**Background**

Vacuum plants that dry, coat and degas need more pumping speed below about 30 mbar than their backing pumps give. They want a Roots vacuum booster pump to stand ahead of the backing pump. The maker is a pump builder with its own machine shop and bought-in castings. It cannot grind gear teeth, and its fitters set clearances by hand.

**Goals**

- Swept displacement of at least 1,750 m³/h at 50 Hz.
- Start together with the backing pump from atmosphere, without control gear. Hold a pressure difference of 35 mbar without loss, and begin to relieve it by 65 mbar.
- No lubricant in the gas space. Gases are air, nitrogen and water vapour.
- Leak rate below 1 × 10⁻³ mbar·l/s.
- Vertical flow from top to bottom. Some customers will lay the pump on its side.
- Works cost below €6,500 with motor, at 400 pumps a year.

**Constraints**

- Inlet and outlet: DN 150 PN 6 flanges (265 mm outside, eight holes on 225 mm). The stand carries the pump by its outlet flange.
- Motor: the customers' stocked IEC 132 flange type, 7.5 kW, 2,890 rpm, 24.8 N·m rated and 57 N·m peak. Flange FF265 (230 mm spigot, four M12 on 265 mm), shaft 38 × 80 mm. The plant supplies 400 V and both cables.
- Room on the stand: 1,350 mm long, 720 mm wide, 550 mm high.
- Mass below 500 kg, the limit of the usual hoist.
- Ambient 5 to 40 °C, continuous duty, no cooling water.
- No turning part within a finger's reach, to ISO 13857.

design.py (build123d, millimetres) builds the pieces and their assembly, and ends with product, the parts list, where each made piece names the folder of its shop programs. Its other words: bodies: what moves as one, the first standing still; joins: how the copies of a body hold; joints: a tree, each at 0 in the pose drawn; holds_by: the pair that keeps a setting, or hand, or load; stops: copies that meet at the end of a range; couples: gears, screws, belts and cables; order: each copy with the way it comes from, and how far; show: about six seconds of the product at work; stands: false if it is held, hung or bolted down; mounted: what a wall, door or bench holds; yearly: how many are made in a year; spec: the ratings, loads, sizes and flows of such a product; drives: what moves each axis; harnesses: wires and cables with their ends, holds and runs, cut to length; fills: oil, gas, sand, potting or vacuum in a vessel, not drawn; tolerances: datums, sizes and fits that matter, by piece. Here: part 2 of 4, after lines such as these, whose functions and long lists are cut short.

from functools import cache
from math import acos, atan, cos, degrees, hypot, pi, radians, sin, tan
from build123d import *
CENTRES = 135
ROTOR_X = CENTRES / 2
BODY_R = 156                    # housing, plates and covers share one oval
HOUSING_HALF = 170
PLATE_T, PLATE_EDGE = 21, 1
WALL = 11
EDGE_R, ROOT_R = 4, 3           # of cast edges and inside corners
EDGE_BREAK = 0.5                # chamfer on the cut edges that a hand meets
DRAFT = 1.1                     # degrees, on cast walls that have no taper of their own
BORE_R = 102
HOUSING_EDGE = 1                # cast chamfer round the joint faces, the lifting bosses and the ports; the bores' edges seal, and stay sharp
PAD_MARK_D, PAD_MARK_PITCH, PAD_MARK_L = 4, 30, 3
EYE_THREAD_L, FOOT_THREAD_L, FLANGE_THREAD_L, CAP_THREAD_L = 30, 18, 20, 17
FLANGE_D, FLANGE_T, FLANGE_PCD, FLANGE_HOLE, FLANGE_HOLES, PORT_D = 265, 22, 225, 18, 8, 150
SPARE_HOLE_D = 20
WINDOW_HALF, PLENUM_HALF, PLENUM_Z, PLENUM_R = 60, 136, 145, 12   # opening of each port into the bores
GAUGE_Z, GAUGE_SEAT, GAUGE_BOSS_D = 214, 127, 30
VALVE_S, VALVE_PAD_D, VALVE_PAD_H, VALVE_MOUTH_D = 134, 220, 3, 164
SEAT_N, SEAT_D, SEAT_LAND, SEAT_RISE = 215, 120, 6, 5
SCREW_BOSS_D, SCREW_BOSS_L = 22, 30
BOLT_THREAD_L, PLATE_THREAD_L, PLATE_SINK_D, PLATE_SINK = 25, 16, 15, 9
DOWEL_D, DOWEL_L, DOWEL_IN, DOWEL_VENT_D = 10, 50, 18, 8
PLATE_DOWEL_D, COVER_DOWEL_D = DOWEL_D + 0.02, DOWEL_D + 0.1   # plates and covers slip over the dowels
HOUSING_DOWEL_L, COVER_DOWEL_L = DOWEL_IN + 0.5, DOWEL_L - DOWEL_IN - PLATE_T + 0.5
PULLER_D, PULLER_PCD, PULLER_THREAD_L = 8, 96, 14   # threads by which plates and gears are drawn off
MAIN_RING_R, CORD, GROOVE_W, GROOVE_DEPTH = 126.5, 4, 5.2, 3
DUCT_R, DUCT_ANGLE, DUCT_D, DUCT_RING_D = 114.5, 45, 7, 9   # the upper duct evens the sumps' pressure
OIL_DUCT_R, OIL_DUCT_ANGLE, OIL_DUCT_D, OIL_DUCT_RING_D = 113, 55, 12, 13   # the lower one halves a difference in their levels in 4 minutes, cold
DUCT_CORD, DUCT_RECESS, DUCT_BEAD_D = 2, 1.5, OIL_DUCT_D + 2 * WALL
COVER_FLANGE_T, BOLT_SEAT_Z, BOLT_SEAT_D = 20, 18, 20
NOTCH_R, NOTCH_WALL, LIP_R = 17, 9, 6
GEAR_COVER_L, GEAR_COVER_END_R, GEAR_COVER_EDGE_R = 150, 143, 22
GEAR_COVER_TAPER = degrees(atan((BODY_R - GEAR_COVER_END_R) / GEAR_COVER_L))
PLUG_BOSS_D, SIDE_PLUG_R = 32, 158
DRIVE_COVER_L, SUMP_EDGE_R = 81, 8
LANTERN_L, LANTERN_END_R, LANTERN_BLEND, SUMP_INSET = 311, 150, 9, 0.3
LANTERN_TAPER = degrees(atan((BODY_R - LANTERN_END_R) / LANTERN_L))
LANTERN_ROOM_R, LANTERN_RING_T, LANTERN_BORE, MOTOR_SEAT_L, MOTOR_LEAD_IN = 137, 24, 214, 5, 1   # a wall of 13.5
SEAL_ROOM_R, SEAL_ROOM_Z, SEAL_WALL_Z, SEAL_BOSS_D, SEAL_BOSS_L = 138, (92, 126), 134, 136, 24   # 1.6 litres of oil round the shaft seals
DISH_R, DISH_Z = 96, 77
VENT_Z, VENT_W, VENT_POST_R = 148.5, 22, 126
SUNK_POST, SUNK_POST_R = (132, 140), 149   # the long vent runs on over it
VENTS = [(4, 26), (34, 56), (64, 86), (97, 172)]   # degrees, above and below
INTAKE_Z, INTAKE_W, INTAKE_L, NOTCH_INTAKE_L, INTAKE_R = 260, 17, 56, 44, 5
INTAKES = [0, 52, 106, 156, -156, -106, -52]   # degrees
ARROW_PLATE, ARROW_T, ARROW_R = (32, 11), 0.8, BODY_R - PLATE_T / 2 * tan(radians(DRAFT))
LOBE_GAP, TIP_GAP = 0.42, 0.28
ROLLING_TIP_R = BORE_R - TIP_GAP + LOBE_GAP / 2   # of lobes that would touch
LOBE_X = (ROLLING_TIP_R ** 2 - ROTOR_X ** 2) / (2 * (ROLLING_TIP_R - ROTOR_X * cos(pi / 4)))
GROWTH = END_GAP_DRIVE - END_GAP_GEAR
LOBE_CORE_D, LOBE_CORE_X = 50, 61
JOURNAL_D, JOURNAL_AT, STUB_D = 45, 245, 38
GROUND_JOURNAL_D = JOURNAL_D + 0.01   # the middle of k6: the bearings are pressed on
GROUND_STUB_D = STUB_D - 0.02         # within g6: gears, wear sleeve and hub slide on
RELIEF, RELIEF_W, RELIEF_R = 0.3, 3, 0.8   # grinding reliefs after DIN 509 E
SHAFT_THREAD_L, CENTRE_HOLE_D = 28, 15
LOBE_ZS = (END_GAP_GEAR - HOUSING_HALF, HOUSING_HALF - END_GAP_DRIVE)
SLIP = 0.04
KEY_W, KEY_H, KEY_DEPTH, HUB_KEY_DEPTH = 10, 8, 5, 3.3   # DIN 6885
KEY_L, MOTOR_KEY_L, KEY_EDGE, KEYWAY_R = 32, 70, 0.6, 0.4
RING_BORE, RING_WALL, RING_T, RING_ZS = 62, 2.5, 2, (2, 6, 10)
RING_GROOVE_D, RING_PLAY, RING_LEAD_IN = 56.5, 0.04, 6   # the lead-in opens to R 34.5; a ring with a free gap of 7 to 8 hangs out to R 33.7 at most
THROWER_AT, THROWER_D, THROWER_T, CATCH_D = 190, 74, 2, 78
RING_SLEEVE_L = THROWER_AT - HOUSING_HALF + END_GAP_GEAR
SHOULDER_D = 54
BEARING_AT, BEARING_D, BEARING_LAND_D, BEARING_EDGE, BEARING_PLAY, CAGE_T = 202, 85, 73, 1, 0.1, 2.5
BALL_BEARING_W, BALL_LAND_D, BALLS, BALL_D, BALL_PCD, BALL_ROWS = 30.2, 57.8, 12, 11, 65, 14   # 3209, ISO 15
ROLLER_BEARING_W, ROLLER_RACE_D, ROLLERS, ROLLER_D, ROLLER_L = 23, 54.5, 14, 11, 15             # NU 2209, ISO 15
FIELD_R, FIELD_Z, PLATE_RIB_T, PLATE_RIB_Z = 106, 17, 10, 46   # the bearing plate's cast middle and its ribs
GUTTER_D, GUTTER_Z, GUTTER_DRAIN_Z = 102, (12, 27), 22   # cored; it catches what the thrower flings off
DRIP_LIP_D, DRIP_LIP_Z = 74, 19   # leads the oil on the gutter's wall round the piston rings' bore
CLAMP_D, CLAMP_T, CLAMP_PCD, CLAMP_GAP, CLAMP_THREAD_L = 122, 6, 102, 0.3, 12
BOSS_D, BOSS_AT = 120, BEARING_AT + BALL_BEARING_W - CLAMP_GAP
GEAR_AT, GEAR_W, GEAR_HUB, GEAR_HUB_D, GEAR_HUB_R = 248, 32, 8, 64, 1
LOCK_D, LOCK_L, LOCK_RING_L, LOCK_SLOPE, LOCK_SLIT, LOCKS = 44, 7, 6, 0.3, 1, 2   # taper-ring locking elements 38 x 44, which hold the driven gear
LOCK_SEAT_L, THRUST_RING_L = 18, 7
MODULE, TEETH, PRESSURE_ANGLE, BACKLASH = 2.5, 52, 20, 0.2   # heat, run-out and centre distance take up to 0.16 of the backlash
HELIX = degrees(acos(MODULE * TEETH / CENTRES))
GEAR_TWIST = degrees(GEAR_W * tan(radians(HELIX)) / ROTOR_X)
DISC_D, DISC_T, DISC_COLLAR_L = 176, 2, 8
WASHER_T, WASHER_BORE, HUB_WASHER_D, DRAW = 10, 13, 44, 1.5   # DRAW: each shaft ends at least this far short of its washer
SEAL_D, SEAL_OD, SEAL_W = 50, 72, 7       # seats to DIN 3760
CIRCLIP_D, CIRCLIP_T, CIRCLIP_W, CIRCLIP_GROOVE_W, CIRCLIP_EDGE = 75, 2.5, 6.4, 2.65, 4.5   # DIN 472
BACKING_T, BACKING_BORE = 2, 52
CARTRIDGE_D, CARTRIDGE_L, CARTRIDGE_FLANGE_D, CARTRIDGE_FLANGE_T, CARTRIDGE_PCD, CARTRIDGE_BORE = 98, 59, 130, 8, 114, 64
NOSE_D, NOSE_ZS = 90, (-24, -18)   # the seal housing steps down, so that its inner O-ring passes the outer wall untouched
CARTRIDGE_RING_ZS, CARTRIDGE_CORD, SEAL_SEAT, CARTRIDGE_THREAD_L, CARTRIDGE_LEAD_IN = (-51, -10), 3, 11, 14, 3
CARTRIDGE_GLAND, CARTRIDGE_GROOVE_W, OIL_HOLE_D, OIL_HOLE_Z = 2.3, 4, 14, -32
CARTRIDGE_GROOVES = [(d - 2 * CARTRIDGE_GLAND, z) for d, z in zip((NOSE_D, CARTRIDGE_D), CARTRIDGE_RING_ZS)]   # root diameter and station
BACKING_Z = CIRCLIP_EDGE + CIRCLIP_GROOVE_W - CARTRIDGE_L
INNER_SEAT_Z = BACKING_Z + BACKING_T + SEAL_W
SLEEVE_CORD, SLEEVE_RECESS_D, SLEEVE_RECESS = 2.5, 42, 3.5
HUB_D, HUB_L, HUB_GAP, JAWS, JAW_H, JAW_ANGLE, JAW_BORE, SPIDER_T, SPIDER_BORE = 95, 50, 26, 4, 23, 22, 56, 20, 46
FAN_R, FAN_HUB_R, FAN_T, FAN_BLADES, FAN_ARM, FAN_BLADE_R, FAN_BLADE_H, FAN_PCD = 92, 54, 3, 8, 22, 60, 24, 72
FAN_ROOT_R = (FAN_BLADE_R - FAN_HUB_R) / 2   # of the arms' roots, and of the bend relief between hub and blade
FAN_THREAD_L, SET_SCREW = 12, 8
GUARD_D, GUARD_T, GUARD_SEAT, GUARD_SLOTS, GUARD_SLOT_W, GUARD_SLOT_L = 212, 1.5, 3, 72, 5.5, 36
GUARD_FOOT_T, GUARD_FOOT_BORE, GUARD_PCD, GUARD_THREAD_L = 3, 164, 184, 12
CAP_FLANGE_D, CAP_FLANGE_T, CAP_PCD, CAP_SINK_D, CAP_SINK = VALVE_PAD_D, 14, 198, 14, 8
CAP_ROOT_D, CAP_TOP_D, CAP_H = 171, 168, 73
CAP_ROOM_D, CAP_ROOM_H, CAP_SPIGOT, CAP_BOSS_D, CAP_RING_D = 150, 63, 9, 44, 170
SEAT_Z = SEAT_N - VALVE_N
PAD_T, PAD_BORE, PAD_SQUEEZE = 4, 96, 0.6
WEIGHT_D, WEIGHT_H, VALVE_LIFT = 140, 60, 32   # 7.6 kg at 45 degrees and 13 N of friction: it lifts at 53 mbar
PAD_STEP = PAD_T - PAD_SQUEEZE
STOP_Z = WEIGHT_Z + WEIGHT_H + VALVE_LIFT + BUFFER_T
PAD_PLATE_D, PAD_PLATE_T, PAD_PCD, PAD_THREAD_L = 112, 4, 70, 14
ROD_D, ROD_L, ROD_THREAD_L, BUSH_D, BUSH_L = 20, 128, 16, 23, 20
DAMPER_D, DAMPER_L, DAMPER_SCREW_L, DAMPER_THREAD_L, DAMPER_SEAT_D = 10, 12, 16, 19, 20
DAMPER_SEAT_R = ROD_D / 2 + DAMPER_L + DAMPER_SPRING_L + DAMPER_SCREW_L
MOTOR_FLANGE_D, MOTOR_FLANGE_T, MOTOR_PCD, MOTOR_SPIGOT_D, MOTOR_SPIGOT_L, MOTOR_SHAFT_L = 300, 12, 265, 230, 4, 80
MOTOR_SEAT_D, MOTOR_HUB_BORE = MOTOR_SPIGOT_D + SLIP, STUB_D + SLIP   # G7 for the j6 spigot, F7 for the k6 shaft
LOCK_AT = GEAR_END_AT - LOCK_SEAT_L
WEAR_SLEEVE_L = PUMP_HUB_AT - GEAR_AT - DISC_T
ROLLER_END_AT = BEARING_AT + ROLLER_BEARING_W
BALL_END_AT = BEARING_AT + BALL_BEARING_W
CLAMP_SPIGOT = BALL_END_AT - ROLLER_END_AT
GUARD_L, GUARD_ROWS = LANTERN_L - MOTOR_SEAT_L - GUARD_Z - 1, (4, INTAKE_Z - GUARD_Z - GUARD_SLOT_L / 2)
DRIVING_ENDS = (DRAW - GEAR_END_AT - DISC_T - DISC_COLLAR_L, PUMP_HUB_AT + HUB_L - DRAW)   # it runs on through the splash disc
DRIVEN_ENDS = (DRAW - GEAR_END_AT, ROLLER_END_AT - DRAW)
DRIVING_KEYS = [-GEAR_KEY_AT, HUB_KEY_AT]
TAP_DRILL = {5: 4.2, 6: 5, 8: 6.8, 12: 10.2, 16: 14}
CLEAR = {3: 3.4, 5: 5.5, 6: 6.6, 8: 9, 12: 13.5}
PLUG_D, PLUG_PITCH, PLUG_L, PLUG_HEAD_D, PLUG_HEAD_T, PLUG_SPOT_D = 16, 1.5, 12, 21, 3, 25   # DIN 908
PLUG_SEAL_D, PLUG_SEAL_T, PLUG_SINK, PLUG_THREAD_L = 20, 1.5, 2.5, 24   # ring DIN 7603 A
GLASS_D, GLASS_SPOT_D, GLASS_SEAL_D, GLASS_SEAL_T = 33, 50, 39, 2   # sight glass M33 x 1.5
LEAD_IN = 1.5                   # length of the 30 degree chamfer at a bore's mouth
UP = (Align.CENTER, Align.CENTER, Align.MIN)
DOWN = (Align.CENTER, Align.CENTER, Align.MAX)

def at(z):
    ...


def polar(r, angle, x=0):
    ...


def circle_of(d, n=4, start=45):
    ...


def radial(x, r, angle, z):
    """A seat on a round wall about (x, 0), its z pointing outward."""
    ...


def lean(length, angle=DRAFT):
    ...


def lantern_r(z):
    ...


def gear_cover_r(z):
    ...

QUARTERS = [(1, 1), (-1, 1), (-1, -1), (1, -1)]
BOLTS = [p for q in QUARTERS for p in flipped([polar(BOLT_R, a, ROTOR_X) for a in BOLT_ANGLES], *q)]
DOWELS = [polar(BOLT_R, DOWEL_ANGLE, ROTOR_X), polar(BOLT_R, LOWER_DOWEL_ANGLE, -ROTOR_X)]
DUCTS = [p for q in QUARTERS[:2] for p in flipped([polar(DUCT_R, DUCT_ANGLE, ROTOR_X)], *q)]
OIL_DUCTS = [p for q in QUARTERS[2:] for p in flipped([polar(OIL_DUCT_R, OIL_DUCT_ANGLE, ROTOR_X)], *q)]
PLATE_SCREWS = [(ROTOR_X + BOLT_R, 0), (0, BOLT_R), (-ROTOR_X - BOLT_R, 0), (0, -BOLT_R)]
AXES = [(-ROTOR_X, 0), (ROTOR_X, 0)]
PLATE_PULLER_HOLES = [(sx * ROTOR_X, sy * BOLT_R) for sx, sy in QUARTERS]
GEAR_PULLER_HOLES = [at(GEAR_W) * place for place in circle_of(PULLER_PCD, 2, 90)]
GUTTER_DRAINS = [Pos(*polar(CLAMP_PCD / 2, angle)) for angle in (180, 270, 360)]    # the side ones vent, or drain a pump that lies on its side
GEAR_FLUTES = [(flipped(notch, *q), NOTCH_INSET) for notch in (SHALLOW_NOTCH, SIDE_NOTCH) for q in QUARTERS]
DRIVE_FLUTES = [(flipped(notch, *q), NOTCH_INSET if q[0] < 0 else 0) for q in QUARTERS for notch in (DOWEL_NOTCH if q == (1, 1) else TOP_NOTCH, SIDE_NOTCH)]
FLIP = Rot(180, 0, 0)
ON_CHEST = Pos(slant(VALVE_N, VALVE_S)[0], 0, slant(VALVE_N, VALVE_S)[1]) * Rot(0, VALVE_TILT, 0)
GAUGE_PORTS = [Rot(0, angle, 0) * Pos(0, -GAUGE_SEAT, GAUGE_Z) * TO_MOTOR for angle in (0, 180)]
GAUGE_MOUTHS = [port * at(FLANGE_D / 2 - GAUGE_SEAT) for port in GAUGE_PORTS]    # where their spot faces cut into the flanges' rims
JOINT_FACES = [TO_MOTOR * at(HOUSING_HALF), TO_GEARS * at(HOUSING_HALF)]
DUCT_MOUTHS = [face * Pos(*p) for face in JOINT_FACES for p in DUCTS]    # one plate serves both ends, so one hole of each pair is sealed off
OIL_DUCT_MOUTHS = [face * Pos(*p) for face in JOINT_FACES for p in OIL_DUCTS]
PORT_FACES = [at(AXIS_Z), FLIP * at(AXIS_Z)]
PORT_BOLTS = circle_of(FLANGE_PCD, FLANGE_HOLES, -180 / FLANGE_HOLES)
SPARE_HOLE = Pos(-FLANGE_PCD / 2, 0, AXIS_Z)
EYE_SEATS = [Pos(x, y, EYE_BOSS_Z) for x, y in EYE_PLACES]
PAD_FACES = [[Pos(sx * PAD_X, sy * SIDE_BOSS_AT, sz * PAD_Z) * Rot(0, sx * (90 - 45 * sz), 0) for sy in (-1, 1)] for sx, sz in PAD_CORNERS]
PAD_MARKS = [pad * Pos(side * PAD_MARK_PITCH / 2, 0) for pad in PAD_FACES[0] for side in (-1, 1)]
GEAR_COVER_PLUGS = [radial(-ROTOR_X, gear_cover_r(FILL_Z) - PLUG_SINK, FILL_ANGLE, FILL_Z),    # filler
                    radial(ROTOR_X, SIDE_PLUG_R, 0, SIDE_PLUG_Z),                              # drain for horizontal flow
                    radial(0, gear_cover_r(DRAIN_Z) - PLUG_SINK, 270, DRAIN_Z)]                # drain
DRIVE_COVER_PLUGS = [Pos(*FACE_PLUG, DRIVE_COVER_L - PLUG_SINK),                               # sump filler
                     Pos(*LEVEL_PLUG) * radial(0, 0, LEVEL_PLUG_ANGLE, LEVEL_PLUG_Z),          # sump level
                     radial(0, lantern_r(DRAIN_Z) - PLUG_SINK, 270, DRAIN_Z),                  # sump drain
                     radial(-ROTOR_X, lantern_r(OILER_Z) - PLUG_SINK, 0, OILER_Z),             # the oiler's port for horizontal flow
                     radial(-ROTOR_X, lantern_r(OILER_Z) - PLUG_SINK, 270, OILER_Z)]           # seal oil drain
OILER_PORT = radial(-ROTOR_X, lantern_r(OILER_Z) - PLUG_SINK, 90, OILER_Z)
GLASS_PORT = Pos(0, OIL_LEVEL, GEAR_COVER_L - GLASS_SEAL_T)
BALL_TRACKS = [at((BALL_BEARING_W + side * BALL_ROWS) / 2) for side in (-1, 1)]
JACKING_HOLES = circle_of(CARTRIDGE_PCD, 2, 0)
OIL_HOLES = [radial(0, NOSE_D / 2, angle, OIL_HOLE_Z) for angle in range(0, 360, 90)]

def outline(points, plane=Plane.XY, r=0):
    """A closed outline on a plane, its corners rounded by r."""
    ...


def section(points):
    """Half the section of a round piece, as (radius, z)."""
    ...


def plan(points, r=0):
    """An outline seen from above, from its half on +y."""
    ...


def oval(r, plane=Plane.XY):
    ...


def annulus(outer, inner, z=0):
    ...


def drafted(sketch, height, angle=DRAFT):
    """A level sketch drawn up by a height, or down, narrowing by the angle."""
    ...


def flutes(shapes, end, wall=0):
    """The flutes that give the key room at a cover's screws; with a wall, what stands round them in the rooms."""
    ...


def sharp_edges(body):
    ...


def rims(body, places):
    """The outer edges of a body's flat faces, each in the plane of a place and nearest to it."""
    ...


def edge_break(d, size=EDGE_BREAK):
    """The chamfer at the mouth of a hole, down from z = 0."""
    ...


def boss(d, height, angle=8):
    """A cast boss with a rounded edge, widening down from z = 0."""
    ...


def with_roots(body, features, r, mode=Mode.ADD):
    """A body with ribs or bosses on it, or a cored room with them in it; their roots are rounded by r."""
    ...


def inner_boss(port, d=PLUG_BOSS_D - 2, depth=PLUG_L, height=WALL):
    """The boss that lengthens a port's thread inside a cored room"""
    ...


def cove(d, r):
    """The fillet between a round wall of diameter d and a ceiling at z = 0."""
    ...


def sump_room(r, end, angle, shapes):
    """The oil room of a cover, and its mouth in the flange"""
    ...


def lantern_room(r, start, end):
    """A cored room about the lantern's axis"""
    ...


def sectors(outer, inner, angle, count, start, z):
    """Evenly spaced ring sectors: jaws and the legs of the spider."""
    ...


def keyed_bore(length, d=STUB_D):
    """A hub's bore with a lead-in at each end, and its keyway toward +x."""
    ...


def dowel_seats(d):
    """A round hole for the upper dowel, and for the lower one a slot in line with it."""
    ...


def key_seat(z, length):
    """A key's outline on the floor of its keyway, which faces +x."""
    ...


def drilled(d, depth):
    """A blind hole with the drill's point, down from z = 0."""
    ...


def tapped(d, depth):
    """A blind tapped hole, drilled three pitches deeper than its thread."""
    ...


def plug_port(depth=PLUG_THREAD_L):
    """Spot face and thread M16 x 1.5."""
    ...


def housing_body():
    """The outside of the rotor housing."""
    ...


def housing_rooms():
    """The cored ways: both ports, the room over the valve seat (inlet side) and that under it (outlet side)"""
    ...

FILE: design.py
def make_rotor_housing():
    with BuildPart() as housing:
        add(housing_body())
        add(housing_rooms(), mode=Mode.SUBTRACT)
        with BuildSketch(Plane.XZ):
            with Locations(*AXES):
                Circle(BORE_R)
            for place, d in ((DUCTS[0], DUCT_D), (OIL_DUCTS[0], OIL_DUCT_D)):
                with Locations(place):
                    Circle(d / 2)
        extrude(amount=HOUSING_HALF, both=True, mode=Mode.SUBTRACT)
        with BuildPart(mode=Mode.SUBTRACT):
            # valve mouth and seat
            with Locations(ON_CHEST):
                Cylinder(VALVE_MOUTH_D / 2, 2 * WALL, align=DOWN)
                Cylinder(SEAT_D / 2, SEAT_RISE + WALL + 1 - SEAT_Z, align=DOWN)
                with Locations(*circle_of(CAP_PCD)):
                    add(tapped(8, CAP_THREAD_L))
            # port flanges: the two holes over each duct are blind and tapped
            with Locations(*PORT_FACES):
                add(edge_break(PORT_D, HOUSING_EDGE))
                with Locations(*PORT_BOLTS[:2]):
                    add([tapped(16, FLANGE_THREAD_L), edge_break(16)])
                with Locations(*PORT_BOLTS[2:]):
                    Cylinder(FLANGE_HOLE / 2, FLANGE_T, align=DOWN)
                    add(edge_break(FLANGE_HOLE))
            with Locations(SPARE_HOLE):
                Cylinder(SPARE_HOLE_D / 2, FLANGE_T, align=DOWN)
                add(edge_break(SPARE_HOLE_D))
            with Locations(*GAUGE_PORTS):
                add(plug_port(PLUG_L + 2))
                Cylinder((PLUG_D - PLUG_PITCH) / 2, GAUGE_SEAT - WINDOW_HALF, align=DOWN)
            with Locations(*GAUGE_MOUTHS):
                add(edge_break(PLUG_SPOT_D, HOUSING_EDGE))
            with Locations(*JOINT_FACES):
                with Locations(*BOLTS):
                    add(tapped(12, BOLT_THREAD_L))
                with Locations(*PLATE_SCREWS):
                    add(tapped(8, PLATE_THREAD_L))
                with Locations(*DOWELS):
                    Cylinder(DOWEL_D / 2, HOUSING_DOWEL_L, align=DOWN)
            for mouths, d in ((DUCT_MOUTHS, DUCT_RING_D), (OIL_DUCT_MOUTHS, OIL_DUCT_RING_D)):
                with Locations(*mouths):
                    Cylinder(d / 2 + DUCT_CORD, DUCT_RECESS, align=DOWN)
            with Locations(*EYE_SEATS):
                add([tapped(16, EYE_THREAD_L), edge_break(16)])
            with Locations(*PAD_FACES[1], *PAD_FACES[2]):    # the lower pads are tapped for feet
                add([tapped(12, FOOT_THREAD_L), edge_break(12)])
            with Locations(*PAD_MARKS):
                add([drilled(PAD_MARK_D, PAD_MARK_L), edge_break(PAD_MARK_D)])
    return housing.part


@cache
def plate_body():
    """A bearing plate without its bores: the rim, and in the sunk middle two bosses with their ribs"""
    top, toe = BOSS_AT - HOUSING_HALF, FIELD_R - WALL
    with BuildPart() as rib:
        extrude(outline([(0, FIELD_Z - 5), (toe + 5, FIELD_Z - 5), (BOSS_D / 2 - 2, PLATE_RIB_Z), (0, PLATE_RIB_Z)], Plane.XZ), PLATE_RIB_T / 2, both=True)
        draft(rib.faces().filter_by(Axis.Y), Plane.XY.offset(PLATE_RIB_Z), 2)
        fillet(rib.edges().filter_by(lambda e: e.center().X > BOSS_D / 2 and abs(e.center().Y) > 1), ROOT_R)
    with BuildPart() as bridge:
        add(drafted(outline([(sx * WALL * 1.5, sy * WALL) for sx, sy in QUARTERS], Plane.XY.offset(FIELD_Z - 1)), PLATE_RIB_Z - FIELD_Z, 5))
        fillet(bridge.edges().filter_by(Axis.X).group_by(Axis.Z)[-1], ROOT_R)
    with BuildPart() as body:
        add(drafted(oval(BODY_R), PLATE_T))
        add(drafted(oval(FIELD_R, Plane.XY.offset(PLATE_T)), FIELD_Z - PLATE_T, 30), mode=Mode.SUBTRACT)
        with Locations(*((x, y, FIELD_Z) for x, y in AXES)):
            Cone(BOSS_D / 2 + 2, BOSS_D / 2, top - FIELD_Z, align=UP)
        fillet(body.edges().filter_by_position(Axis.Z, FIELD_Z - 0.1, FIELD_Z + 0.1), EDGE_R)
    ribs = [Pos(x, y) * Rot(0, 0, (0 if x > 0 else 180) + angle) * rib.part for x, y in AXES for angle in (-90, -30, 30, 90)]
    return with_roots(body.part, [bridge.part, *ribs], ROOT_R)


def gutter():
    """The cored ring room round a thrower; the drip lip stands in it"""
    (floor, roof), lip, wall = GUTTER_Z, DRIP_LIP_D / 2, GUTTER_D / 2
    slope = lean(roof - floor, 2)
    with BuildPart() as room:
        with BuildSketch(Plane.XZ) as half:
            add(outline([(lip + slope, floor), (wall - slope, floor), (wall, roof), (lip, roof)]))
            fillet(half.vertices().sort_by(Axis.X)[1:], ROOT_R)
        revolve(axis=Axis.Z)
    return room.part


def make_bearing_plate():
    seat, top = BEARING_AT - HOUSING_HALF, BOSS_AT - HOUSING_HALF
    # The piston rings enter from the bearing's side, in view. On the rotor's side their lead-in would let gas pass round the rotor's waist.
    with BuildPart() as bore:    # piston rings, gutter round the thrower, bearing
        revolve(section([(0, 0), (RING_BORE / 2, 0), (RING_BORE / 2, DRIP_LIP_Z - RING_LEAD_IN), (RING_BORE / 2 + lean(RING_LEAD_IN, 30), DRIP_LIP_Z),
                         (CATCH_D / 2, DRIP_LIP_Z), (CATCH_D / 2, seat), (BEARING_D / 2, seat), (BEARING_D / 2, top - LEAD_IN),
                         (BEARING_D / 2 + lean(LEAD_IN, 30), top), (0, top)]), Axis.Z)
        add(gutter())
        with Locations(*(at(top) * place for place in circle_of(CLAMP_PCD))):
            add(tapped(6, CLAMP_THREAD_L))
        with Locations(*(at(top) * place for place in GUTTER_DRAINS)):
            Cylinder(DUCT_D / 2, top - GUTTER_DRAIN_Z, align=DOWN)
    with BuildPart() as plate:
        add(plate_body())
        chamfer([edge for face in plate.faces().filter_by(Axis.Z).sort_by(SortBy.AREA)[-2:] for edge in face.outer_wire().edges()], PLATE_EDGE)
        with Locations(*AXES):
            add(bore.part, mode=Mode.SUBTRACT)
        with BuildSketch(Plane.XY, Plane.XY.offset(PLATE_T - GROOVE_DEPTH)):
            SlotCenterToCenter(CENTRES, 2 * MAIN_RING_R + GROOVE_W)
            SlotCenterToCenter(CENTRES, 2 * MAIN_RING_R - GROOVE_W, mode=Mode.SUBTRACT)
        extrude(amount=GROOVE_DEPTH, mode=Mode.SUBTRACT)
        with BuildSketch():
            for places, d in ((BOLTS, CLEAR[12]), (DUCTS, DUCT_D), (OIL_DUCTS, OIL_DUCT_D), (PLATE_PULLER_HOLES, PULLER_D)):
                with Locations(*places):
                    Circle(d / 2)
            add(dowel_seats(PLATE_DOWEL_D))
        extrude(amount=PLATE_T, mode=Mode.SUBTRACT)
        with Locations(*((x, y, PLATE_T) for x, y in PLATE_SCREWS)):
            CounterBoreHole(CLEAR[8] / 2, PLATE_SINK_D / 2, PLATE_SINK, PLATE_T)
    return plate.part


@cache
def cover_holes():
    """Screw holes with their spot faces, and dowel holes, of either cover."""
    with BuildPart() as holes:
        with Locations(*((x, y, BOLT_SEAT_Z) for x, y in BOLTS)):
            Cylinder(CLEAR[12] / 2, BOLT_SEAT_Z, align=DOWN)
            Cylinder(BOLT_SEAT_D / 2, COVER_FLANGE_T + ROOT_R - BOLT_SEAT_Z, align=UP)
        extrude(dowel_seats(COVER_DOWEL_D), COVER_DOWEL_L)
    return holes.part


def lips(body, below):
    """The sharp edges of a cover between its joint face and a height."""
    return [edge for edge in sharp_edges(body) if 1 < edge.center().Z < below]


@cache
def gear_cover_body():
    """The outside of the gear cover."""
    with BuildPart() as body:
        add(drafted(oval(BODY_R), GEAR_COVER_L, GEAR_COVER_TAPER))
        fillet(body.edges().group_by(Axis.Z)[-1], GEAR_COVER_EDGE_R)
        add(flutes(GEAR_FLUTES, GEAR_COVER_L), mode=Mode.SUBTRACT)
        fillet(lips(body.part, GEAR_COVER_L + 1), LIP_R)
        with BuildSketch(Plane(GEAR_COVER_PLUGS[1] * at(PLUG_SINK) * Rot(0, -DRAFT, 0))):    # the side plug's pad runs down to the joint
            Circle(PLUG_BOSS_D / 2)
            add(plan([polar(PLUG_BOSS_D / 2, 95), (PLUG_BOSS_D, PLUG_BOSS_D / 2 / cos(radians(5)) + lean(PLUG_BOSS_D, 5))]))
        extrude(amount=-WALL)
        split(bisect_by=Plane.XY)
        fillet(lips(body.part, GEAR_COVER_L / 2), 2)
    return body.part


@cache
def gear_cover_room():
    room = sump_room(gear_cover_r(COVER_FLANGE_T) - WALL, GEAR_COVER_L - WALL, GEAR_COVER_TAPER, GEAR_FLUTES)
    return with_roots(room, [inner_boss(GLASS_PORT, GLASS_SPOT_D), *map(inner_boss, GEAR_COVER_PLUGS[::2])], 2, Mode.SUBTRACT)


def make_gear_cover():
    with BuildPart() as cover:
        add(gear_cover_body())
        chamfer(rims(cover.part, [FLIP]), EDGE_BREAK)
        add(gear_cover_room(), mode=Mode.SUBTRACT)
        with Locations(*GEAR_COVER_PLUGS):
            add(plug_port(), mode=Mode.SUBTRACT)
        with Locations(GLASS_PORT * at(GLASS_SEAL_T)):
            CounterBoreHole(GLASS_D / 2, GLASS_SPOT_D / 2, GLASS_SEAL_T, 2 * WALL)
        add(cover_holes(), mode=Mode.SUBTRACT)
    return cover.part


@cache
def drive_cover_body():
    """The outside of the drive cover: the sump, and the lantern that grows out of it in line with the driving rotor."""
    top = DRIVE_COVER_L + 2 * LANTERN_BLEND
    root, neck = (lantern_r(z) - 2 * SUMP_INSET for z in (DRIVE_COVER_L, top))
    with BuildSketch(Plane.XZ) as shoulder:
        add(outline([(root, DRIVE_COVER_L), (2 * BODY_R, DRIVE_COVER_L), (2 * BODY_R, top), (neck, top)]))
        fillet(shoulder.vertices().sort_by_distance((root, DRIVE_COVER_L, 0))[0], LANTERN_BLEND)
    with BuildPart() as body:
        add(drafted(oval(BODY_R - SUMP_INSET), top, LANTERN_TAPER))
        split(bisect_by=Plane.YZ.offset(-ROTOR_X))
        revolve(Pos(-ROTOR_X, 0) * shoulder.sketch.rotate(Axis.Z, 180), Axis((-ROTOR_X, 0, 0), (0, 0, 1)), mode=Mode.SUBTRACT)
        fillet([edge for edge in lips(body.part, top - 1) if edge.center().X > 1 - ROTOR_X], SUMP_EDGE_R)
        with Locations(AXES[0]):
            Cone(BODY_R, LANTERN_END_R, LANTERN_L, align=UP)
        add(flutes(DRIVE_FLUTES, LANTERN_L), mode=Mode.SUBTRACT)
        fillet([edge for edge in lips(body.part, LANTERN_L - 1) if edge.center().X < -ROTOR_X]
               + [edge for edge in lips(body.part, DRIVE_COVER_L + 1) if edge.center().X > ROTOR_X], LIP_R)
    return body.part


@cache
def drive_cover_rooms():
    """Sump, seal oil room and coupling room"""
    with BuildPart() as rooms:
        sump = sump_room(lantern_r(COVER_FLANGE_T) - WALL, DRIVE_COVER_L - WALL, DRAFT, DRIVE_FLUTES)
        add(with_roots(sump, [*map(inner_boss, DRIVE_COVER_PLUGS[:3])], 2, Mode.SUBTRACT))
        with Locations((-ROTOR_X, 0, DISH_Z)):
            add(boss(2 * DISH_R, WALL, 30))
        add(lantern_room(SEAL_ROOM_R, *SEAL_ROOM_Z))
        for d, places in ((SEAL_BOSS_D, [Pos()]), (SCREW_BOSS_D, circle_of(GUARD_PCD))):    # keep the screw holes of seal housing and guard blind
            with Locations(*(Pos(-ROTOR_X, 0, SEAL_WALL_Z - SEAL_BOSS_L) * place * FLIP for place in places)):
                add(boss(d, SEAL_BOSS_L, DRAFT), mode=Mode.SUBTRACT)
            with Locations(*(Pos(-ROTOR_X, 0, SEAL_ROOM_Z[1]) * place for place in places)):
                add(cove(d, EDGE_R), mode=Mode.SUBTRACT)
        add(lantern_room(LANTERN_ROOM_R, SEAL_WALL_Z + GUARD_SEAT, LANTERN_L - LANTERN_RING_T))
    return rooms.part


@cache
def lantern_windows():
    """Cooling air enters by the slots near the motor, and leaves by the vents."""
    inner, outer = LANTERN_BORE / 2 - WALL, BODY_R + WALL
    with BuildPart() as throat:    # the posts beside the flutes end blunt
        Cylinder(VENT_POST_R, VENT_W)
        fillet(throat.edges().filter_by(GeomType.CIRCLE), ROOT_R)
    with BuildPart() as vents:
        for side in (1, -1):
            for a, b in VENTS:
                extrude(sectors(2 * outer, 2 * inner, b - a, 1, side * (a + b) / 2, VENT_Z), VENT_W / 2, both=True)
        fillet(vents.edges().filter_by(GeomType.LINE).filter_by(Axis.Z, reverse=True), EDGE_R)
        for side in (1, -1):
            a, b = SUNK_POST
            extrude(sectors(2 * SUNK_POST_R, 2 * inner, b - a, 1, side * (a + b) / 2, VENT_Z), VENT_W, both=True, mode=Mode.SUBTRACT)
        with Locations(at(VENT_Z)):
            add(throat.part)
    with BuildPart() as windows:
        with Locations(AXES[0]):
            add(vents.part)
        for angle in INTAKES:
            with BuildSketch(Plane(radial(-ROTOR_X, inner, angle, INTAKE_Z))):
                RectangleRounded(INTAKE_W, NOTCH_INTAKE_L if abs(angle) > 90 else INTAKE_L, INTAKE_R)
            extrude(amount=BODY_R - inner)
    return windows.part


def lead_in(d, length):
    """The 30 degree mouth of a bore, down from z = 0"""
    with BuildPart() as mouth:
        Cone(d / 2, d / 2 + lean(length, 30), length, align=DOWN)
    return mouth.part


def make_drive_cover():
    with BuildPart() as cover:
        add(drive_cover_body())
        chamfer(rims(cover.part, [FLIP, at(LANTERN_L)]), EDGE_BREAK)
        add(drive_cover_rooms(), mode=Mode.SUBTRACT)
        add(lantern_windows(), mode=Mode.SUBTRACT)
        with BuildPart(mode=Mode.SUBTRACT):
            with Locations((-ROTOR_X, 0, SEAL_WALL_Z)):    # seat of the seal housing
                Cylinder(CARTRIDGE_D / 2, SEAL_WALL_Z - SEAL_ROOM_Z[0], align=DOWN)
                Cylinder(NOSE_D / 2, CARTRIDGE_L, align=DOWN)
                add(lead_in(CARTRIDGE_D, CARTRIDGE_LEAD_IN))
                add(at(SEAL_ROOM_Z[0] - SEAL_WALL_Z) * lead_in(NOSE_D, CARTRIDGE_LEAD_IN))
                with Locations(*circle_of(CARTRIDGE_PCD)):
                    add(tapped(6, CARTRIDGE_THREAD_L))
                with Locations(*circle_of(GUARD_PCD)):
                    add(tapped(6, GUARD_THREAD_L))
            with Locations((-ROTOR_X, 0, LANTERN_L)):    # motor seat: IEC 60072 FF265
                Cylinder(LANTERN_BORE / 2, LANTERN_L - SEAL_WALL_Z, align=DOWN)
                Cylinder(MOTOR_SEAT_D / 2, MOTOR_SEAT_L, align=DOWN)
                add(lead_in(MOTOR_SEAT_D, MOTOR_LEAD_IN))
                with Locations(*circle_of(MOTOR_PCD)):
                    Cylinder(6, LANTERN_RING_T + 3, align=DOWN)
            with Locations(*DRIVE_COVER_PLUGS, OILER_PORT):
                add(plug_port())
            add(cover_holes())
            with Locations(DOWELS[0]):    # this dowel hole opens into its flute
                Cylinder(DOWEL_VENT_D / 2, COVER_FLANGE_T + 1, align=UP)
    return cover.part


def direction_blank():
    with BuildSketch() as blank:
        RectangleRounded(*ARROW_PLATE, 1.5)
        add(outline([(-11, 0), (-5, -3), (-5, -1.5), (10, -1.5), (10, 1.5), (-5, 1.5), (-5, 3)]), mode=Mode.SUBTRACT)
    return blank.sketch


def make_direction_plate():
    """Shows the way of turning. One half lies on the flat of the oval, the other follows its round."""
    with BuildPart() as plate:
        with BuildSketch(Plane.XZ):
            with Locations((ROTOR_X, -ARROW_R)):
                add(oval(ARROW_R + ARROW_T) - oval(ARROW_R))
        extrude(amount=PLATE_T, both=True)
        extrude(direction_blank(), WALL, both=True, mode=Mode.INTERSECT)
    return plate.part

# ================================================================ rotors, gears and seals
@cache
def lobe_profile(gap=LOBE_GAP):
    """Two circular lobes, and between them the waist that the other rotor's lobe rolls out."""
    waist = []
    for turn in range(-45, 46, 3):
        other = Vector(polar(CENTRES, 90 + turn)) - Vector(polar(LOBE_X, 90 + 2 * turn))
        waist.append(other + (Vector(polar(ROTOR_X, 90 + turn)) - other).normalized() * (ROLLING_TIP_R - LOBE_X + gap / 2))
    with BuildSketch() as sketch:
        with BuildLine():
            for side in (1, -1):
                Spline(*(p * side for p in waist))
                ThreePointArc(waist[-1] * side, (-side * (ROLLING_TIP_R - gap / 2), 0), waist[0] * -side)
        make_face()
    return sketch.sketch


def shaft_end(shoulder, end):
    """Half the section of a shaft from the rotor's middle outward: the core, the journal and, if it is long enough, the stub."""
    def seat(d, start, stop):
        r = d / 2
        return [(r - RELIEF, start), (r - RELIEF, start + RELIEF_W - 1), (r, start + RELIEF_W), (r, stop - 1), (r - 1, stop)]
    stub = seat(GROUND_STUB_D, JOURNAL_AT, end) if end > JOURNAL_AT else []
    with BuildSketch() as half:
        add(outline([(0, 0), (SHOULDER_D / 2, 0), (SHOULDER_D / 2, shoulder), *seat(GROUND_JOURNAL_D, shoulder, min(end, JOURNAL_AT)), *stub, (0, end)]))
        roots = [(GROUND_JOURNAL_D / 2 - RELIEF, shoulder), *stub[:1]]
        fillet([half.vertices().sort_by_distance(root)[0] for root in roots], RELIEF_R)
    return Plane.XZ * half.sketch


def rotor(back, front, keys=()):
    """A rotor cast with its shaft; +z points to the motor."""
    with BuildPart() as part:
        extrude(at(LOBE_ZS[0]) * lobe_profile(), LOBE_ZS[1] - LOBE_ZS[0], dir=(0, 0, 1))
        with GridLocations(2 * LOBE_CORE_X, 0, 2, 1):
            Cylinder(LOBE_CORE_D / 2, 2 * HOUSING_HALF, mode=Mode.SUBTRACT)
        revolve(shaft_end(LOBE_ZS[1], front), Axis.Z)
        revolve(FLIP * shaft_end(-LOBE_ZS[0], -back), Axis.Z)
        for z in keys:
            extrude(key_seat(z, KEY_L), KEY_H, mode=Mode.SUBTRACT)
        with Locations(at(front), at(back) * FLIP):    # threaded centre holes
            add(tapped(12, SHAFT_THREAD_L), mode=Mode.SUBTRACT)
            Cone(0, CENTRE_HOLE_D / 2, CENTRE_HOLE_D / 2, align=DOWN, mode=Mode.SUBTRACT)
    return part.part


def make_driving_rotor():
    return rotor(*DRIVING_ENDS, DRIVING_KEYS)


def make_driven_rotor():
    return rotor(*DRIVEN_ENDS)


def timing_gear(hand, phase, bore):
    """Helical gear; phase: a tooth's angle from +x at half the face width."""
    pressure = atan(tan(radians(PRESSURE_ANGLE)) / cos(radians(HELIX)))
    base, tip, root = ROTOR_X * cos(pressure), ROTOR_X + MODULE, ROTOR_X - 1.25 * MODULE
    radii = [root + (tip - root) * k / 4 for k in range(5)]
    halves = [degrees(pi / 2 / TEETH - BACKLASH / 4 / ROTOR_X + tan(pressure) - pressure - tan(acos(base / r)) + acos(base / r)) for r in radii]
    with BuildLine() as tooth:
        for side in (-1, 1):
            Spline(*(polar(r, side * h) for r, h in zip(radii, halves)))
        ThreePointArc(polar(tip, -halves[-1]), (tip, 0), polar(tip, halves[-1]))
        ThreePointArc(polar(root, halves[0]), polar(root, 180 / TEETH), polar(root, 360 / TEETH - halves[0]))
    with BuildSketch() as teeth:
        make_face([turn * edge for turn in PolarLocations(0, TEETH, phase - hand * GEAR_TWIST / 2) for edge in tooth.edges()])
    with BuildPart() as gear:
        add(Solid.extrude_linear_with_rotation(teeth.face(), (0, 0, 0), (0, 0, GEAR_W), hand * GEAR_TWIST))
        with Locations((0, 0, GEAR_W)):
            Cylinder(GEAR_HUB_D / 2, GEAR_HUB, align=UP)
        fillet(gear.edges().filter_by(GeomType.CIRCLE).group_by(SortBy.RADIUS)[0].sort_by(Axis.Z)[0], GEAR_HUB_R)
        add(bore, mode=Mode.SUBTRACT)
        with Locations(*GEAR_PULLER_HOLES):
            add(tapped(PULLER_D, PULLER_THREAD_L), mode=Mode.SUBTRACT)
    return gear.part


def make_driving_gear():
    return timing_gear(1, 0, keyed_bore(GEAR_W + GEAR_HUB))


def make_driven_gear():
    """It has no key: its bore centres it, and it turns on its shaft until the lobes are timed and the locking rings drawn up."""
    r, seat, floor, length = STUB_D / 2, LOCK_D / 2, LOCK_AT - GEAR_AT, GEAR_W + GEAR_HUB
    with BuildPart() as bore:
        with BuildSketch(Plane.XZ) as half:
            add(outline([(0, 0), (r + 1, 0), (r, 1), (r, floor), (seat, floor), (seat, length - 1), (seat + 1, length), (0, length)]))
            fillet(half.vertices().sort_by_distance((seat, floor, 0))[0], RELIEF_R)
        revolve(axis=Axis.Z)
    return timing_gear(-1, 180 / TEETH, bore.part)


def locking_ring(d, start):
    """One slit ring of a locking element as drawn up: round at the diameter d, and tapered where it meets the other."""
    ends = (start, start + LOCK_RING_L)
    taper = [((STUB_D + LOCK_D) / 4 + LOCK_SLOPE * (z - LOCK_L / 2), z) for z in ends]
    with BuildPart() as part:
        with BuildSketch(Plane.XZ) as half:
            add(outline([*taper, *((d / 2, z) for z in ends[::-1])]))
            chamfer(half.vertices().sort_by_distance((d / 2, LOCK_L if start else 0, 0))[0], RELIEF_R)
        revolve(axis=Axis.Z)
        Box(LOCK_D, LOCK_SLIT, 3 * LOCK_L, align=(Align.MIN, Align.CENTER, Align.CENTER), mode=Mode.SUBTRACT)
    return part.part


def make_locking_ring_inner():
    return locking_ring(GROUND_STUB_D, LOCK_L - LOCK_RING_L)


def make_locking_ring_outer():
    return locking_ring(LOCK_D, 0)


def ring(outer, inner, length, edge=0):
    with BuildPart() as part:
        extrude(annulus(outer, inner), length)
        if edge:
            chamfer(part.edges().filter_by(GeomType.CIRCLE), edge)
    return part.part


def make_ring_sleeve():
    """Carries the piston rings, which stand still in their bore and slide along it as the rotor grows. Its length sets the gap at the gear end."""
    with BuildPart() as sleeve:
        extrude(annulus(RING_BORE - 0.5, JOURNAL_D + SLIP), RING_SLEEVE_L)
        chamfer(sleeve.edges().filter_by(GeomType.CIRCLE), 0.5)
        for z in RING_ZS:
            extrude(annulus(RING_BORE, RING_GROOVE_D, z - RING_PLAY), RING_T + 2 * RING_PLAY, mode=Mode.SUBTRACT)
    return sleeve.part


def make_piston_ring():
    with BuildPart() as part:
        extrude(annulus(RING_BORE, RING_BORE - 2 * RING_WALL), RING_T)
        Box(RING_BORE, 0.3, 2 * RING_T, align=(Align.MIN, Align.CENTER, Align.CENTER), mode=Mode.SUBTRACT)
    return part.part


def make_oil_thrower():
    bore, length = (JOURNAL_D + SLIP) / 2, BEARING_AT - THROWER_AT
    with BuildPart() as thrower:
        revolve(section([(bore, 0), (THROWER_D / 2, 0), (THROWER_D / 2, THROWER_T / 2), (SHOULDER_D / 2, 1.5 * THROWER_T), (SHOULDER_D / 2, length),
                         (bore, length)]), Axis.Z)
        chamfer(thrower.edges().filter_by(GeomType.CIRCLE).group_by(SortBy.RADIUS)[0], 0.5)
    return thrower.part


def bearing_ring(outer, inner, width, seat):
    """The blank of a bearing's ring, chamfered at the diameter that sits in a bore or on a shaft."""
    with BuildPart() as part:
        extrude(annulus(outer, inner), width)
        chamfer(part.edges().filter_by(GeomType.CIRCLE).filter_by(lambda e: abs(e.radius - seat / 2) < 1), BEARING_EDGE)
    return part.part


def make_ball_bearing_inner():
    """What turns: the inner ring, both rows of balls, and their cage."""
    with BuildPart() as inner:
        add(bearing_ring(BALL_LAND_D, JOURNAL_D, BALL_BEARING_W, JOURNAL_D))
        with Locations(*BALL_TRACKS):
            Torus(BALL_PCD / 2 + 4 * BEARING_PLAY, BALL_D / 2 + 2 * BEARING_PLAY, mode=Mode.SUBTRACT)
        extrude(annulus(BALL_PCD + CAGE_T, BALL_PCD - CAGE_T, BEARING_EDGE), BALL_BEARING_W - 2 * BEARING_EDGE)
        with Locations(*BALL_TRACKS), PolarLocations(BALL_PCD / 2, BALLS, 45):
            Sphere(BALL_D / 2)
    return inner.part


def make_ball_bearing_outer():
    with BuildPart() as outer:
        add(bearing_ring(BEARING_D, BEARING_LAND_D, BALL_BEARING_W, BEARING_D))
        with Locations(*BALL_TRACKS):
            Torus(BALL_PCD / 2, (BALL_D + BEARING_PLAY) / 2, mode=Mode.SUBTRACT)
    return outer.part


def make_roller_bearing_inner():
    """What turns: the inner ring, the rollers and their cage."""
    pitch = ROLLER_RACE_D + ROLLER_D - BEARING_PLAY
    with BuildPart() as inner:
        add(bearing_ring(ROLLER_RACE_D, JOURNAL_D, ROLLER_BEARING_W, JOURNAL_D))
        extrude(annulus(pitch + CAGE_T, pitch - CAGE_T, BEARING_EDGE), ROLLER_BEARING_W - 2 * BEARING_EDGE)
        with Locations(at(ROLLER_BEARING_W / 2 + GROWTH)), PolarLocations(pitch / 2, ROLLERS, 45):
            Cylinder(ROLLER_D / 2, ROLLER_L)
    return inner.part


def make_roller_bearing_outer():
    with BuildPart() as outer:
        add(bearing_ring(BEARING_D, BEARING_LAND_D, ROLLER_BEARING_W, BEARING_D))
        with Locations(at(ROLLER_BEARING_W / 2)):
            Cylinder(ROLLER_RACE_D / 2 + ROLLER_D, ROLLER_L + 4 * BEARING_PLAY, mode=Mode.SUBTRACT)
    return outer.part


def make_key(length=KEY_L):    # DIN 6885 A
    with BuildPart() as key:
        extrude(key_seat(0, length), KEY_H)
        chamfer(key.edges().filter_by(Axis.X, reverse=True), KEY_EDGE)
    return key.part


def bearing_clamp(spigot):
    """z = 0 faces the boss, with CLAMP_GAP left so that the screws squeeze the outer ring."""
    with BuildPart() as clamp:
        extrude(annulus(CLAMP_D, CATCH_D - 2), CLAMP_T)
        if spigot:
            extrude(annulus(BEARING_D - 0.2, CATCH_D - 2), -spigot)
        with Locations(*circle_of(CLAMP_PCD, 8)):    # for the screws, and between them for the oil
            Hole(DUCT_D / 2)
    return clamp.part


def make_ball_bearing_clamp():
    return bearing_clamp(0)


def make_roller_bearing_clamp():
    return bearing_clamp(CLAMP_SPIGOT)


def make_gear_spacer():
    return ring(SHOULDER_D, JOURNAL_D + SLIP, GEAR_AT - BALL_END_AT, 0.5)


def make_thrust_ring():
    """Passes the end screw's force to the locking rings. It stands 3 proud of the gear, so that the washer never seats there."""
    return ring(LOCK_D - 0.1, STUB_D + 0.1, THRUST_RING_L, 0.5)


def make_disc_spacer():
    return ring(SHOULDER_D, JOURNAL_D + SLIP, GEAR_AT - ROLLER_END_AT, 0.5)


def make_splash_disc():
    with BuildPart() as disc:
        extrude(annulus(DISC_D, STUB_D + 0.2), DISC_T)
        with PolarLocations(DISC_D / 2 - 12, 8):
            Hole(5)
    return disc.part


def make_disc_collar():
    """Clamps the gear end's splash disc, which the shaft centres."""
    return ring(SHOULDER_D, STUB_D + SLIP, DISC_COLLAR_L, 0.5)


def make_end_washer():
    return ring(SHOULDER_D, WASHER_BORE, WASHER_T, 0.5)


def make_hub_washer():
    return ring(HUB_WASHER_D, WASHER_BORE, WASHER_T, 0.5)


def make_wear_sleeve():
    """The seals' track. An O-ring in its foot seals it on the shaft."""
    bore, outer, recess, length = STUB_D / 2, SEAL_D / 2, SLEEVE_RECESS_D / 2, WEAR_SLEEVE_L
    with BuildPart() as sleeve:
        with BuildSketch(Plane.XZ) as half:
            add(outline([(bore, SLEEVE_RECESS), (recess, SLEEVE_RECESS), (recess, 0.7), (recess + 0.4, 0), (outer - 0.5, 0), (outer, 0.5), (outer, length - 4),
                         (outer - 1.5, length), (bore + 0.5, length), (bore, length - 0.5)]))
            fillet(half.vertices().sort_by_distance((recess, SLEEVE_RECESS, 0))[0], RELIEF_R)
        revolve(axis=Axis.Z)
    return sleeve.part


def make_seal_housing():
    """Carries both shaft seals; oil stands between them. z = 0 is the flange's seat."""
    outer, nose, seat, bore, top = CARTRIDGE_D / 2 - SLIP, NOSE_D / 2 - SLIP, SEAL_OD / 2, CARTRIDGE_BORE / 2, CARTRIDGE_FLANGE_T
    with BuildPart() as housing:
        revolve(section([(seat + 0.5, -CARTRIDGE_L), (nose - 1, -CARTRIDGE_L), (nose, 2 - CARTRIDGE_L), (nose, NOSE_ZS[0]), (outer, NOSE_ZS[1]), (outer, 0),
                         (CARTRIDGE_FLANGE_D / 2, 0), (CARTRIDGE_FLANGE_D / 2, top), (seat + 0.5, top), (seat, top - 1.5), (seat, top - SEAL_SEAT),
                         (bore, top - SEAL_SEAT), (bore, INNER_SEAT_Z), (seat, INNER_SEAT_Z), (seat, 1.5 - CARTRIDGE_L)]), Axis.Z)
        extrude(annulus(CIRCLIP_D, SEAL_D, BACKING_Z), -CIRCLIP_GROOVE_W, mode=Mode.SUBTRACT)
        for d, z in CARTRIDGE_GROOVES:
            extrude(annulus(CARTRIDGE_D, d, z), CARTRIDGE_GROOVE_W / 2, both=True, mode=Mode.SUBTRACT)
        with Locations(*OIL_HOLES):
            Cylinder(OIL_HOLE_D / 2, CARTRIDGE_D / 4, align=DOWN, mode=Mode.SUBTRACT)
        with Locations(*circle_of(CARTRIDGE_PCD)):
            Hole(CLEAR[6] / 2)
        with Locations(*JACKING_HOLES):    # M6: two of its screws push it out when the seals are changed
            Hole(3)
    return housing.part


def make_backing_ring():
    """Bears the inner seal, which the atmosphere presses toward the vacuum with 210 N."""
    return ring(SEAL_OD - 0.4, BACKING_BORE, BACKING_T)


def make_circlip():    # DIN 472, as it sits in its groove
    with BuildPart() as clip:
        with BuildSketch():
            Circle(CIRCLIP_D / 2)
            with Locations((0, CIRCLIP_W / 4)):
                Circle(CIRCLIP_D / 2 - 0.75 * CIRCLIP_W, mode=Mode.SUBTRACT)
            Rectangle(2 * CIRCLIP_W, CIRCLIP_D, align=(Align.CENTER, Align.MIN), mode=Mode.SUBTRACT)
            with PolarLocations(CIRCLIP_D / 2 - 5, 2, 78, 48):    # lugs for the pliers
                Circle(4)
                Circle(1.5, mode=Mode.SUBTRACT)
        extrude(amount=-CIRCLIP_T)
    return clip.part


def make_shaft_seal():
    """Pressure seal: a short, thick lip, with the steel insert drawn in close behind it. Its open side, at +z, faces the oil."""
    lip, outer = SEAL_D / 2 - 0.2, SEAL_OD / 2
    with BuildPart() as seal:
        revolve(section([(BACKING_BORE / 2, 0), (outer, 0), (outer, SEAL_W), (outer - 3, SEAL_W), (outer - 3, 3), (lip + 4, 3), (lip + 3.5, 5),
                         (lip + 1, 5), (lip, 4)]), Axis.Z)
    return seal.part


# ================================================================ coupling
def coupling_hub(pump_side):
    with BuildPart() as hub:
        Cylinder(HUB_D / 2, HUB_L, align=UP)
        chamfer(hub.edges().sort_by(Axis.Z)[0], 1)
        extrude(sectors(HUB_D, JAW_BORE, JAW_ANGLE, JAWS, 0 if pump_side else 180 / JAWS, HUB_L), JAW_H)
        add(keyed_bore(HUB_L, STUB_D if pump_side else MOTOR_HUB_BORE), mode=Mode.SUBTRACT)
        if pump_side:
            with Locations(*(place * FLIP for place in circle_of(FAN_PCD))):
                add(tapped(6, FAN_THREAD_L), mode=Mode.SUBTRACT)
        else:
            with Locations(radial(0, HUB_D / 2, 0, HUB_L / 2)):
                Cylinder(SET_SCREW / 2, HUB_D / 2, align=DOWN, mode=Mode.SUBTRACT)
    return hub.part


def make_pump_hub():
    return coupling_hub(True)


def make_motor_hub():
    return coupling_hub(False)


def make_spider():
    with BuildPart() as spider:
        extrude(annulus(JAW_BORE - 1, SPIDER_BORE), SPIDER_T)
        extrude(sectors(HUB_D - 1, SPIDER_BORE + 2, 180 / JAWS - JAW_ANGLE, 2 * JAWS, 90 / JAWS, 0), SPIDER_T)
        with Locations(*(place * Pos(0, 0, SPIDER_T / 2) for place in circle_of((HUB_D + JAW_BORE) / 2, 2 * JAWS, 90 / JAWS))):
            Cylinder(3, HUB_GAP)    # pips that keep it off the hubs
    return spider.part


def make_coupling_fan():
    with BuildSketch(Plane.YZ.offset(FAN_BLADE_R)) as fold:
        Polygon((-FAN_T, 0), (2 * FAN_T, 0), (2 * FAN_T, FAN_BLADE_H), (FAN_T, FAN_BLADE_H), (FAN_T, FAN_T), (-FAN_T, FAN_T), align=None)
        fillet(fold.vertices().sort_by_distance((2 * FAN_T, 0, 0))[0], 2 * FAN_T)
        fillet(fold.vertices().sort_by_distance((FAN_T, FAN_T, 0))[0], FAN_T)
    with BuildPart() as blade:
        Box(FAN_R, FAN_ARM, FAN_T, align=(Align.MIN, Align.MAX, Align.MIN))
        extrude(fold.sketch, FAN_R - FAN_BLADE_R)
    with BuildPart() as fan:
        Cylinder(FAN_HUB_R, FAN_T, align=UP)
        with PolarLocations(0, FAN_BLADES):
            add(blade.part)
        with PolarLocations(FAN_HUB_R + FAN_ROOT_R, FAN_BLADES):
            Hole(FAN_ROOT_R)
        roots = ShapeList(sharp_edges(fan.part)).filter_by(Axis.Z).filter_by(lambda e: e.center().length < FAN_HUB_R + 1)
        fillet(roots, FAN_ROOT_R)
        Hole(SEAL_D / 2)
        with Locations(*circle_of(FAN_PCD)):
            Hole(CLEAR[6] / 2)
    return fan.part


def make_coupling_guard():
    """A slotted sleeve with a welded seam, that keeps fingers from fan and coupling."""
    with BuildPart() as guard:
        extrude(annulus(GUARD_D, GUARD_D - 2 * GUARD_T), GUARD_L)
        with BuildSketch(*(Plane.XY.offset(z) for z in GUARD_ROWS)):
            with PolarLocations(GUARD_D / 2, GUARD_SLOTS - 1, 270 + 360 / GUARD_SLOTS, 360 - 360 / GUARD_SLOTS):
                Rectangle(4 * GUARD_T, GUARD_SLOT_W)
        extrude(amount=GUARD_SLOT_L, mode=Mode.SUBTRACT)
    return guard.part


def make_guard_foot():
    """The guard is welded on this ring, and screwed by it to the lantern's floor."""
    with BuildPart() as foot:
        extrude(annulus(GUARD_D, GUARD_FOOT_BORE), GUARD_FOOT_T)
        with Locations(*circle_of(GUARD_PCD)):
            Hole(CLEAR[6] / 2)
    return foot.part


# ================================================================ overflow valve
@cache
def valve_cover_body():
    """The valve cover without its holes."""
    spigot, room = VALVE_MOUTH_D / 2 - SLIP, CAP_ROOM_D / 2
    with BuildPart() as body:
        with BuildSketch(Plane.XZ) as half:
            add(outline([(0, STOP_Z), (CAP_BOSS_D / 2, STOP_Z), (CAP_BOSS_D / 2 + 1, CAP_ROOM_H), (room - 2.5, CAP_ROOM_H), (room, -CAP_SPIGOT),
                         (spigot - 1, -CAP_SPIGOT), (spigot, 1 - CAP_SPIGOT), (spigot, 0), (CAP_FLANGE_D / 2, 0), (CAP_FLANGE_D / 2, CAP_FLANGE_T),
                         (CAP_ROOT_D / 2, CAP_FLANGE_T), (CAP_TOP_D / 2, CAP_H), (0, CAP_H)]))
            fillet(half.vertices().filter_by(lambda v: v.X > 1 and round(v.Y) in (CAP_FLANGE_T, CAP_ROOM_H, CAP_H)), ROOT_R)
        revolve(axis=Axis.Z)
    return body.part


def make_valve_cover():
    with BuildPart() as cover:
        add(valve_cover_body())
        chamfer(rims(cover.part, [FLIP]), EDGE_BREAK)
        extrude(annulus(CAP_RING_D + 2 * GROOVE_W, CAP_RING_D), GROOVE_DEPTH, mode=Mode.SUBTRACT)
        with Locations(*(place * at(CAP_FLANGE_T) for place in circle_of(CAP_PCD))):
            CounterBoreHole(CLEAR[8] / 2, CAP_SINK_D / 2, CAP_SINK, CAP_FLANGE_T)
            add(edge_break(CAP_SINK_D), mode=Mode.SUBTRACT)
        with Locations(at(STOP_Z) * FLIP):
            add(tapped(12, ROD_THREAD_L + 3), mode=Mode.SUBTRACT)
    return cover.part


DAMPER = radial(0, ROD_D / 2, 90, WEIGHT_H / 2)


def make_valve_weight():
    with BuildPart() as weight:
        Cylinder(WEIGHT_D / 2, WEIGHT_H, align=UP)
        chamfer(weight.edges().sort_by(Axis.Z)[-1], 2)
        Cylinder(PAD_BORE / 2, PAD_STEP, align=DOWN)
        Hole(BUSH_D / 2)
        chamfer(weight.edges().filter_by(GeomType.CIRCLE).group_by(SortBy.RADIUS)[0], 0.5)
        with Locations(*(place * at(-PAD_STEP) * FLIP for place in circle_of(PAD_PCD))):
            add(tapped(6, PAD_THREAD_L), mode=Mode.SUBTRACT)
        with Locations(radial(0, DAMPER_SEAT_R, 90, WEIGHT_H / 2)):
            Cylinder(DAMPER_SEAT_D / 2, WEIGHT_D / 2, align=UP, mode=Mode.SUBTRACT)
            CounterBoreHole(TAP_DRILL[12] / 2, 6, DAMPER_THREAD_L, DAMPER_SEAT_R)
    return weight.part


def make_valve_pad():
    return ring(WEIGHT_D, PAD_BORE + 1, PAD_T)
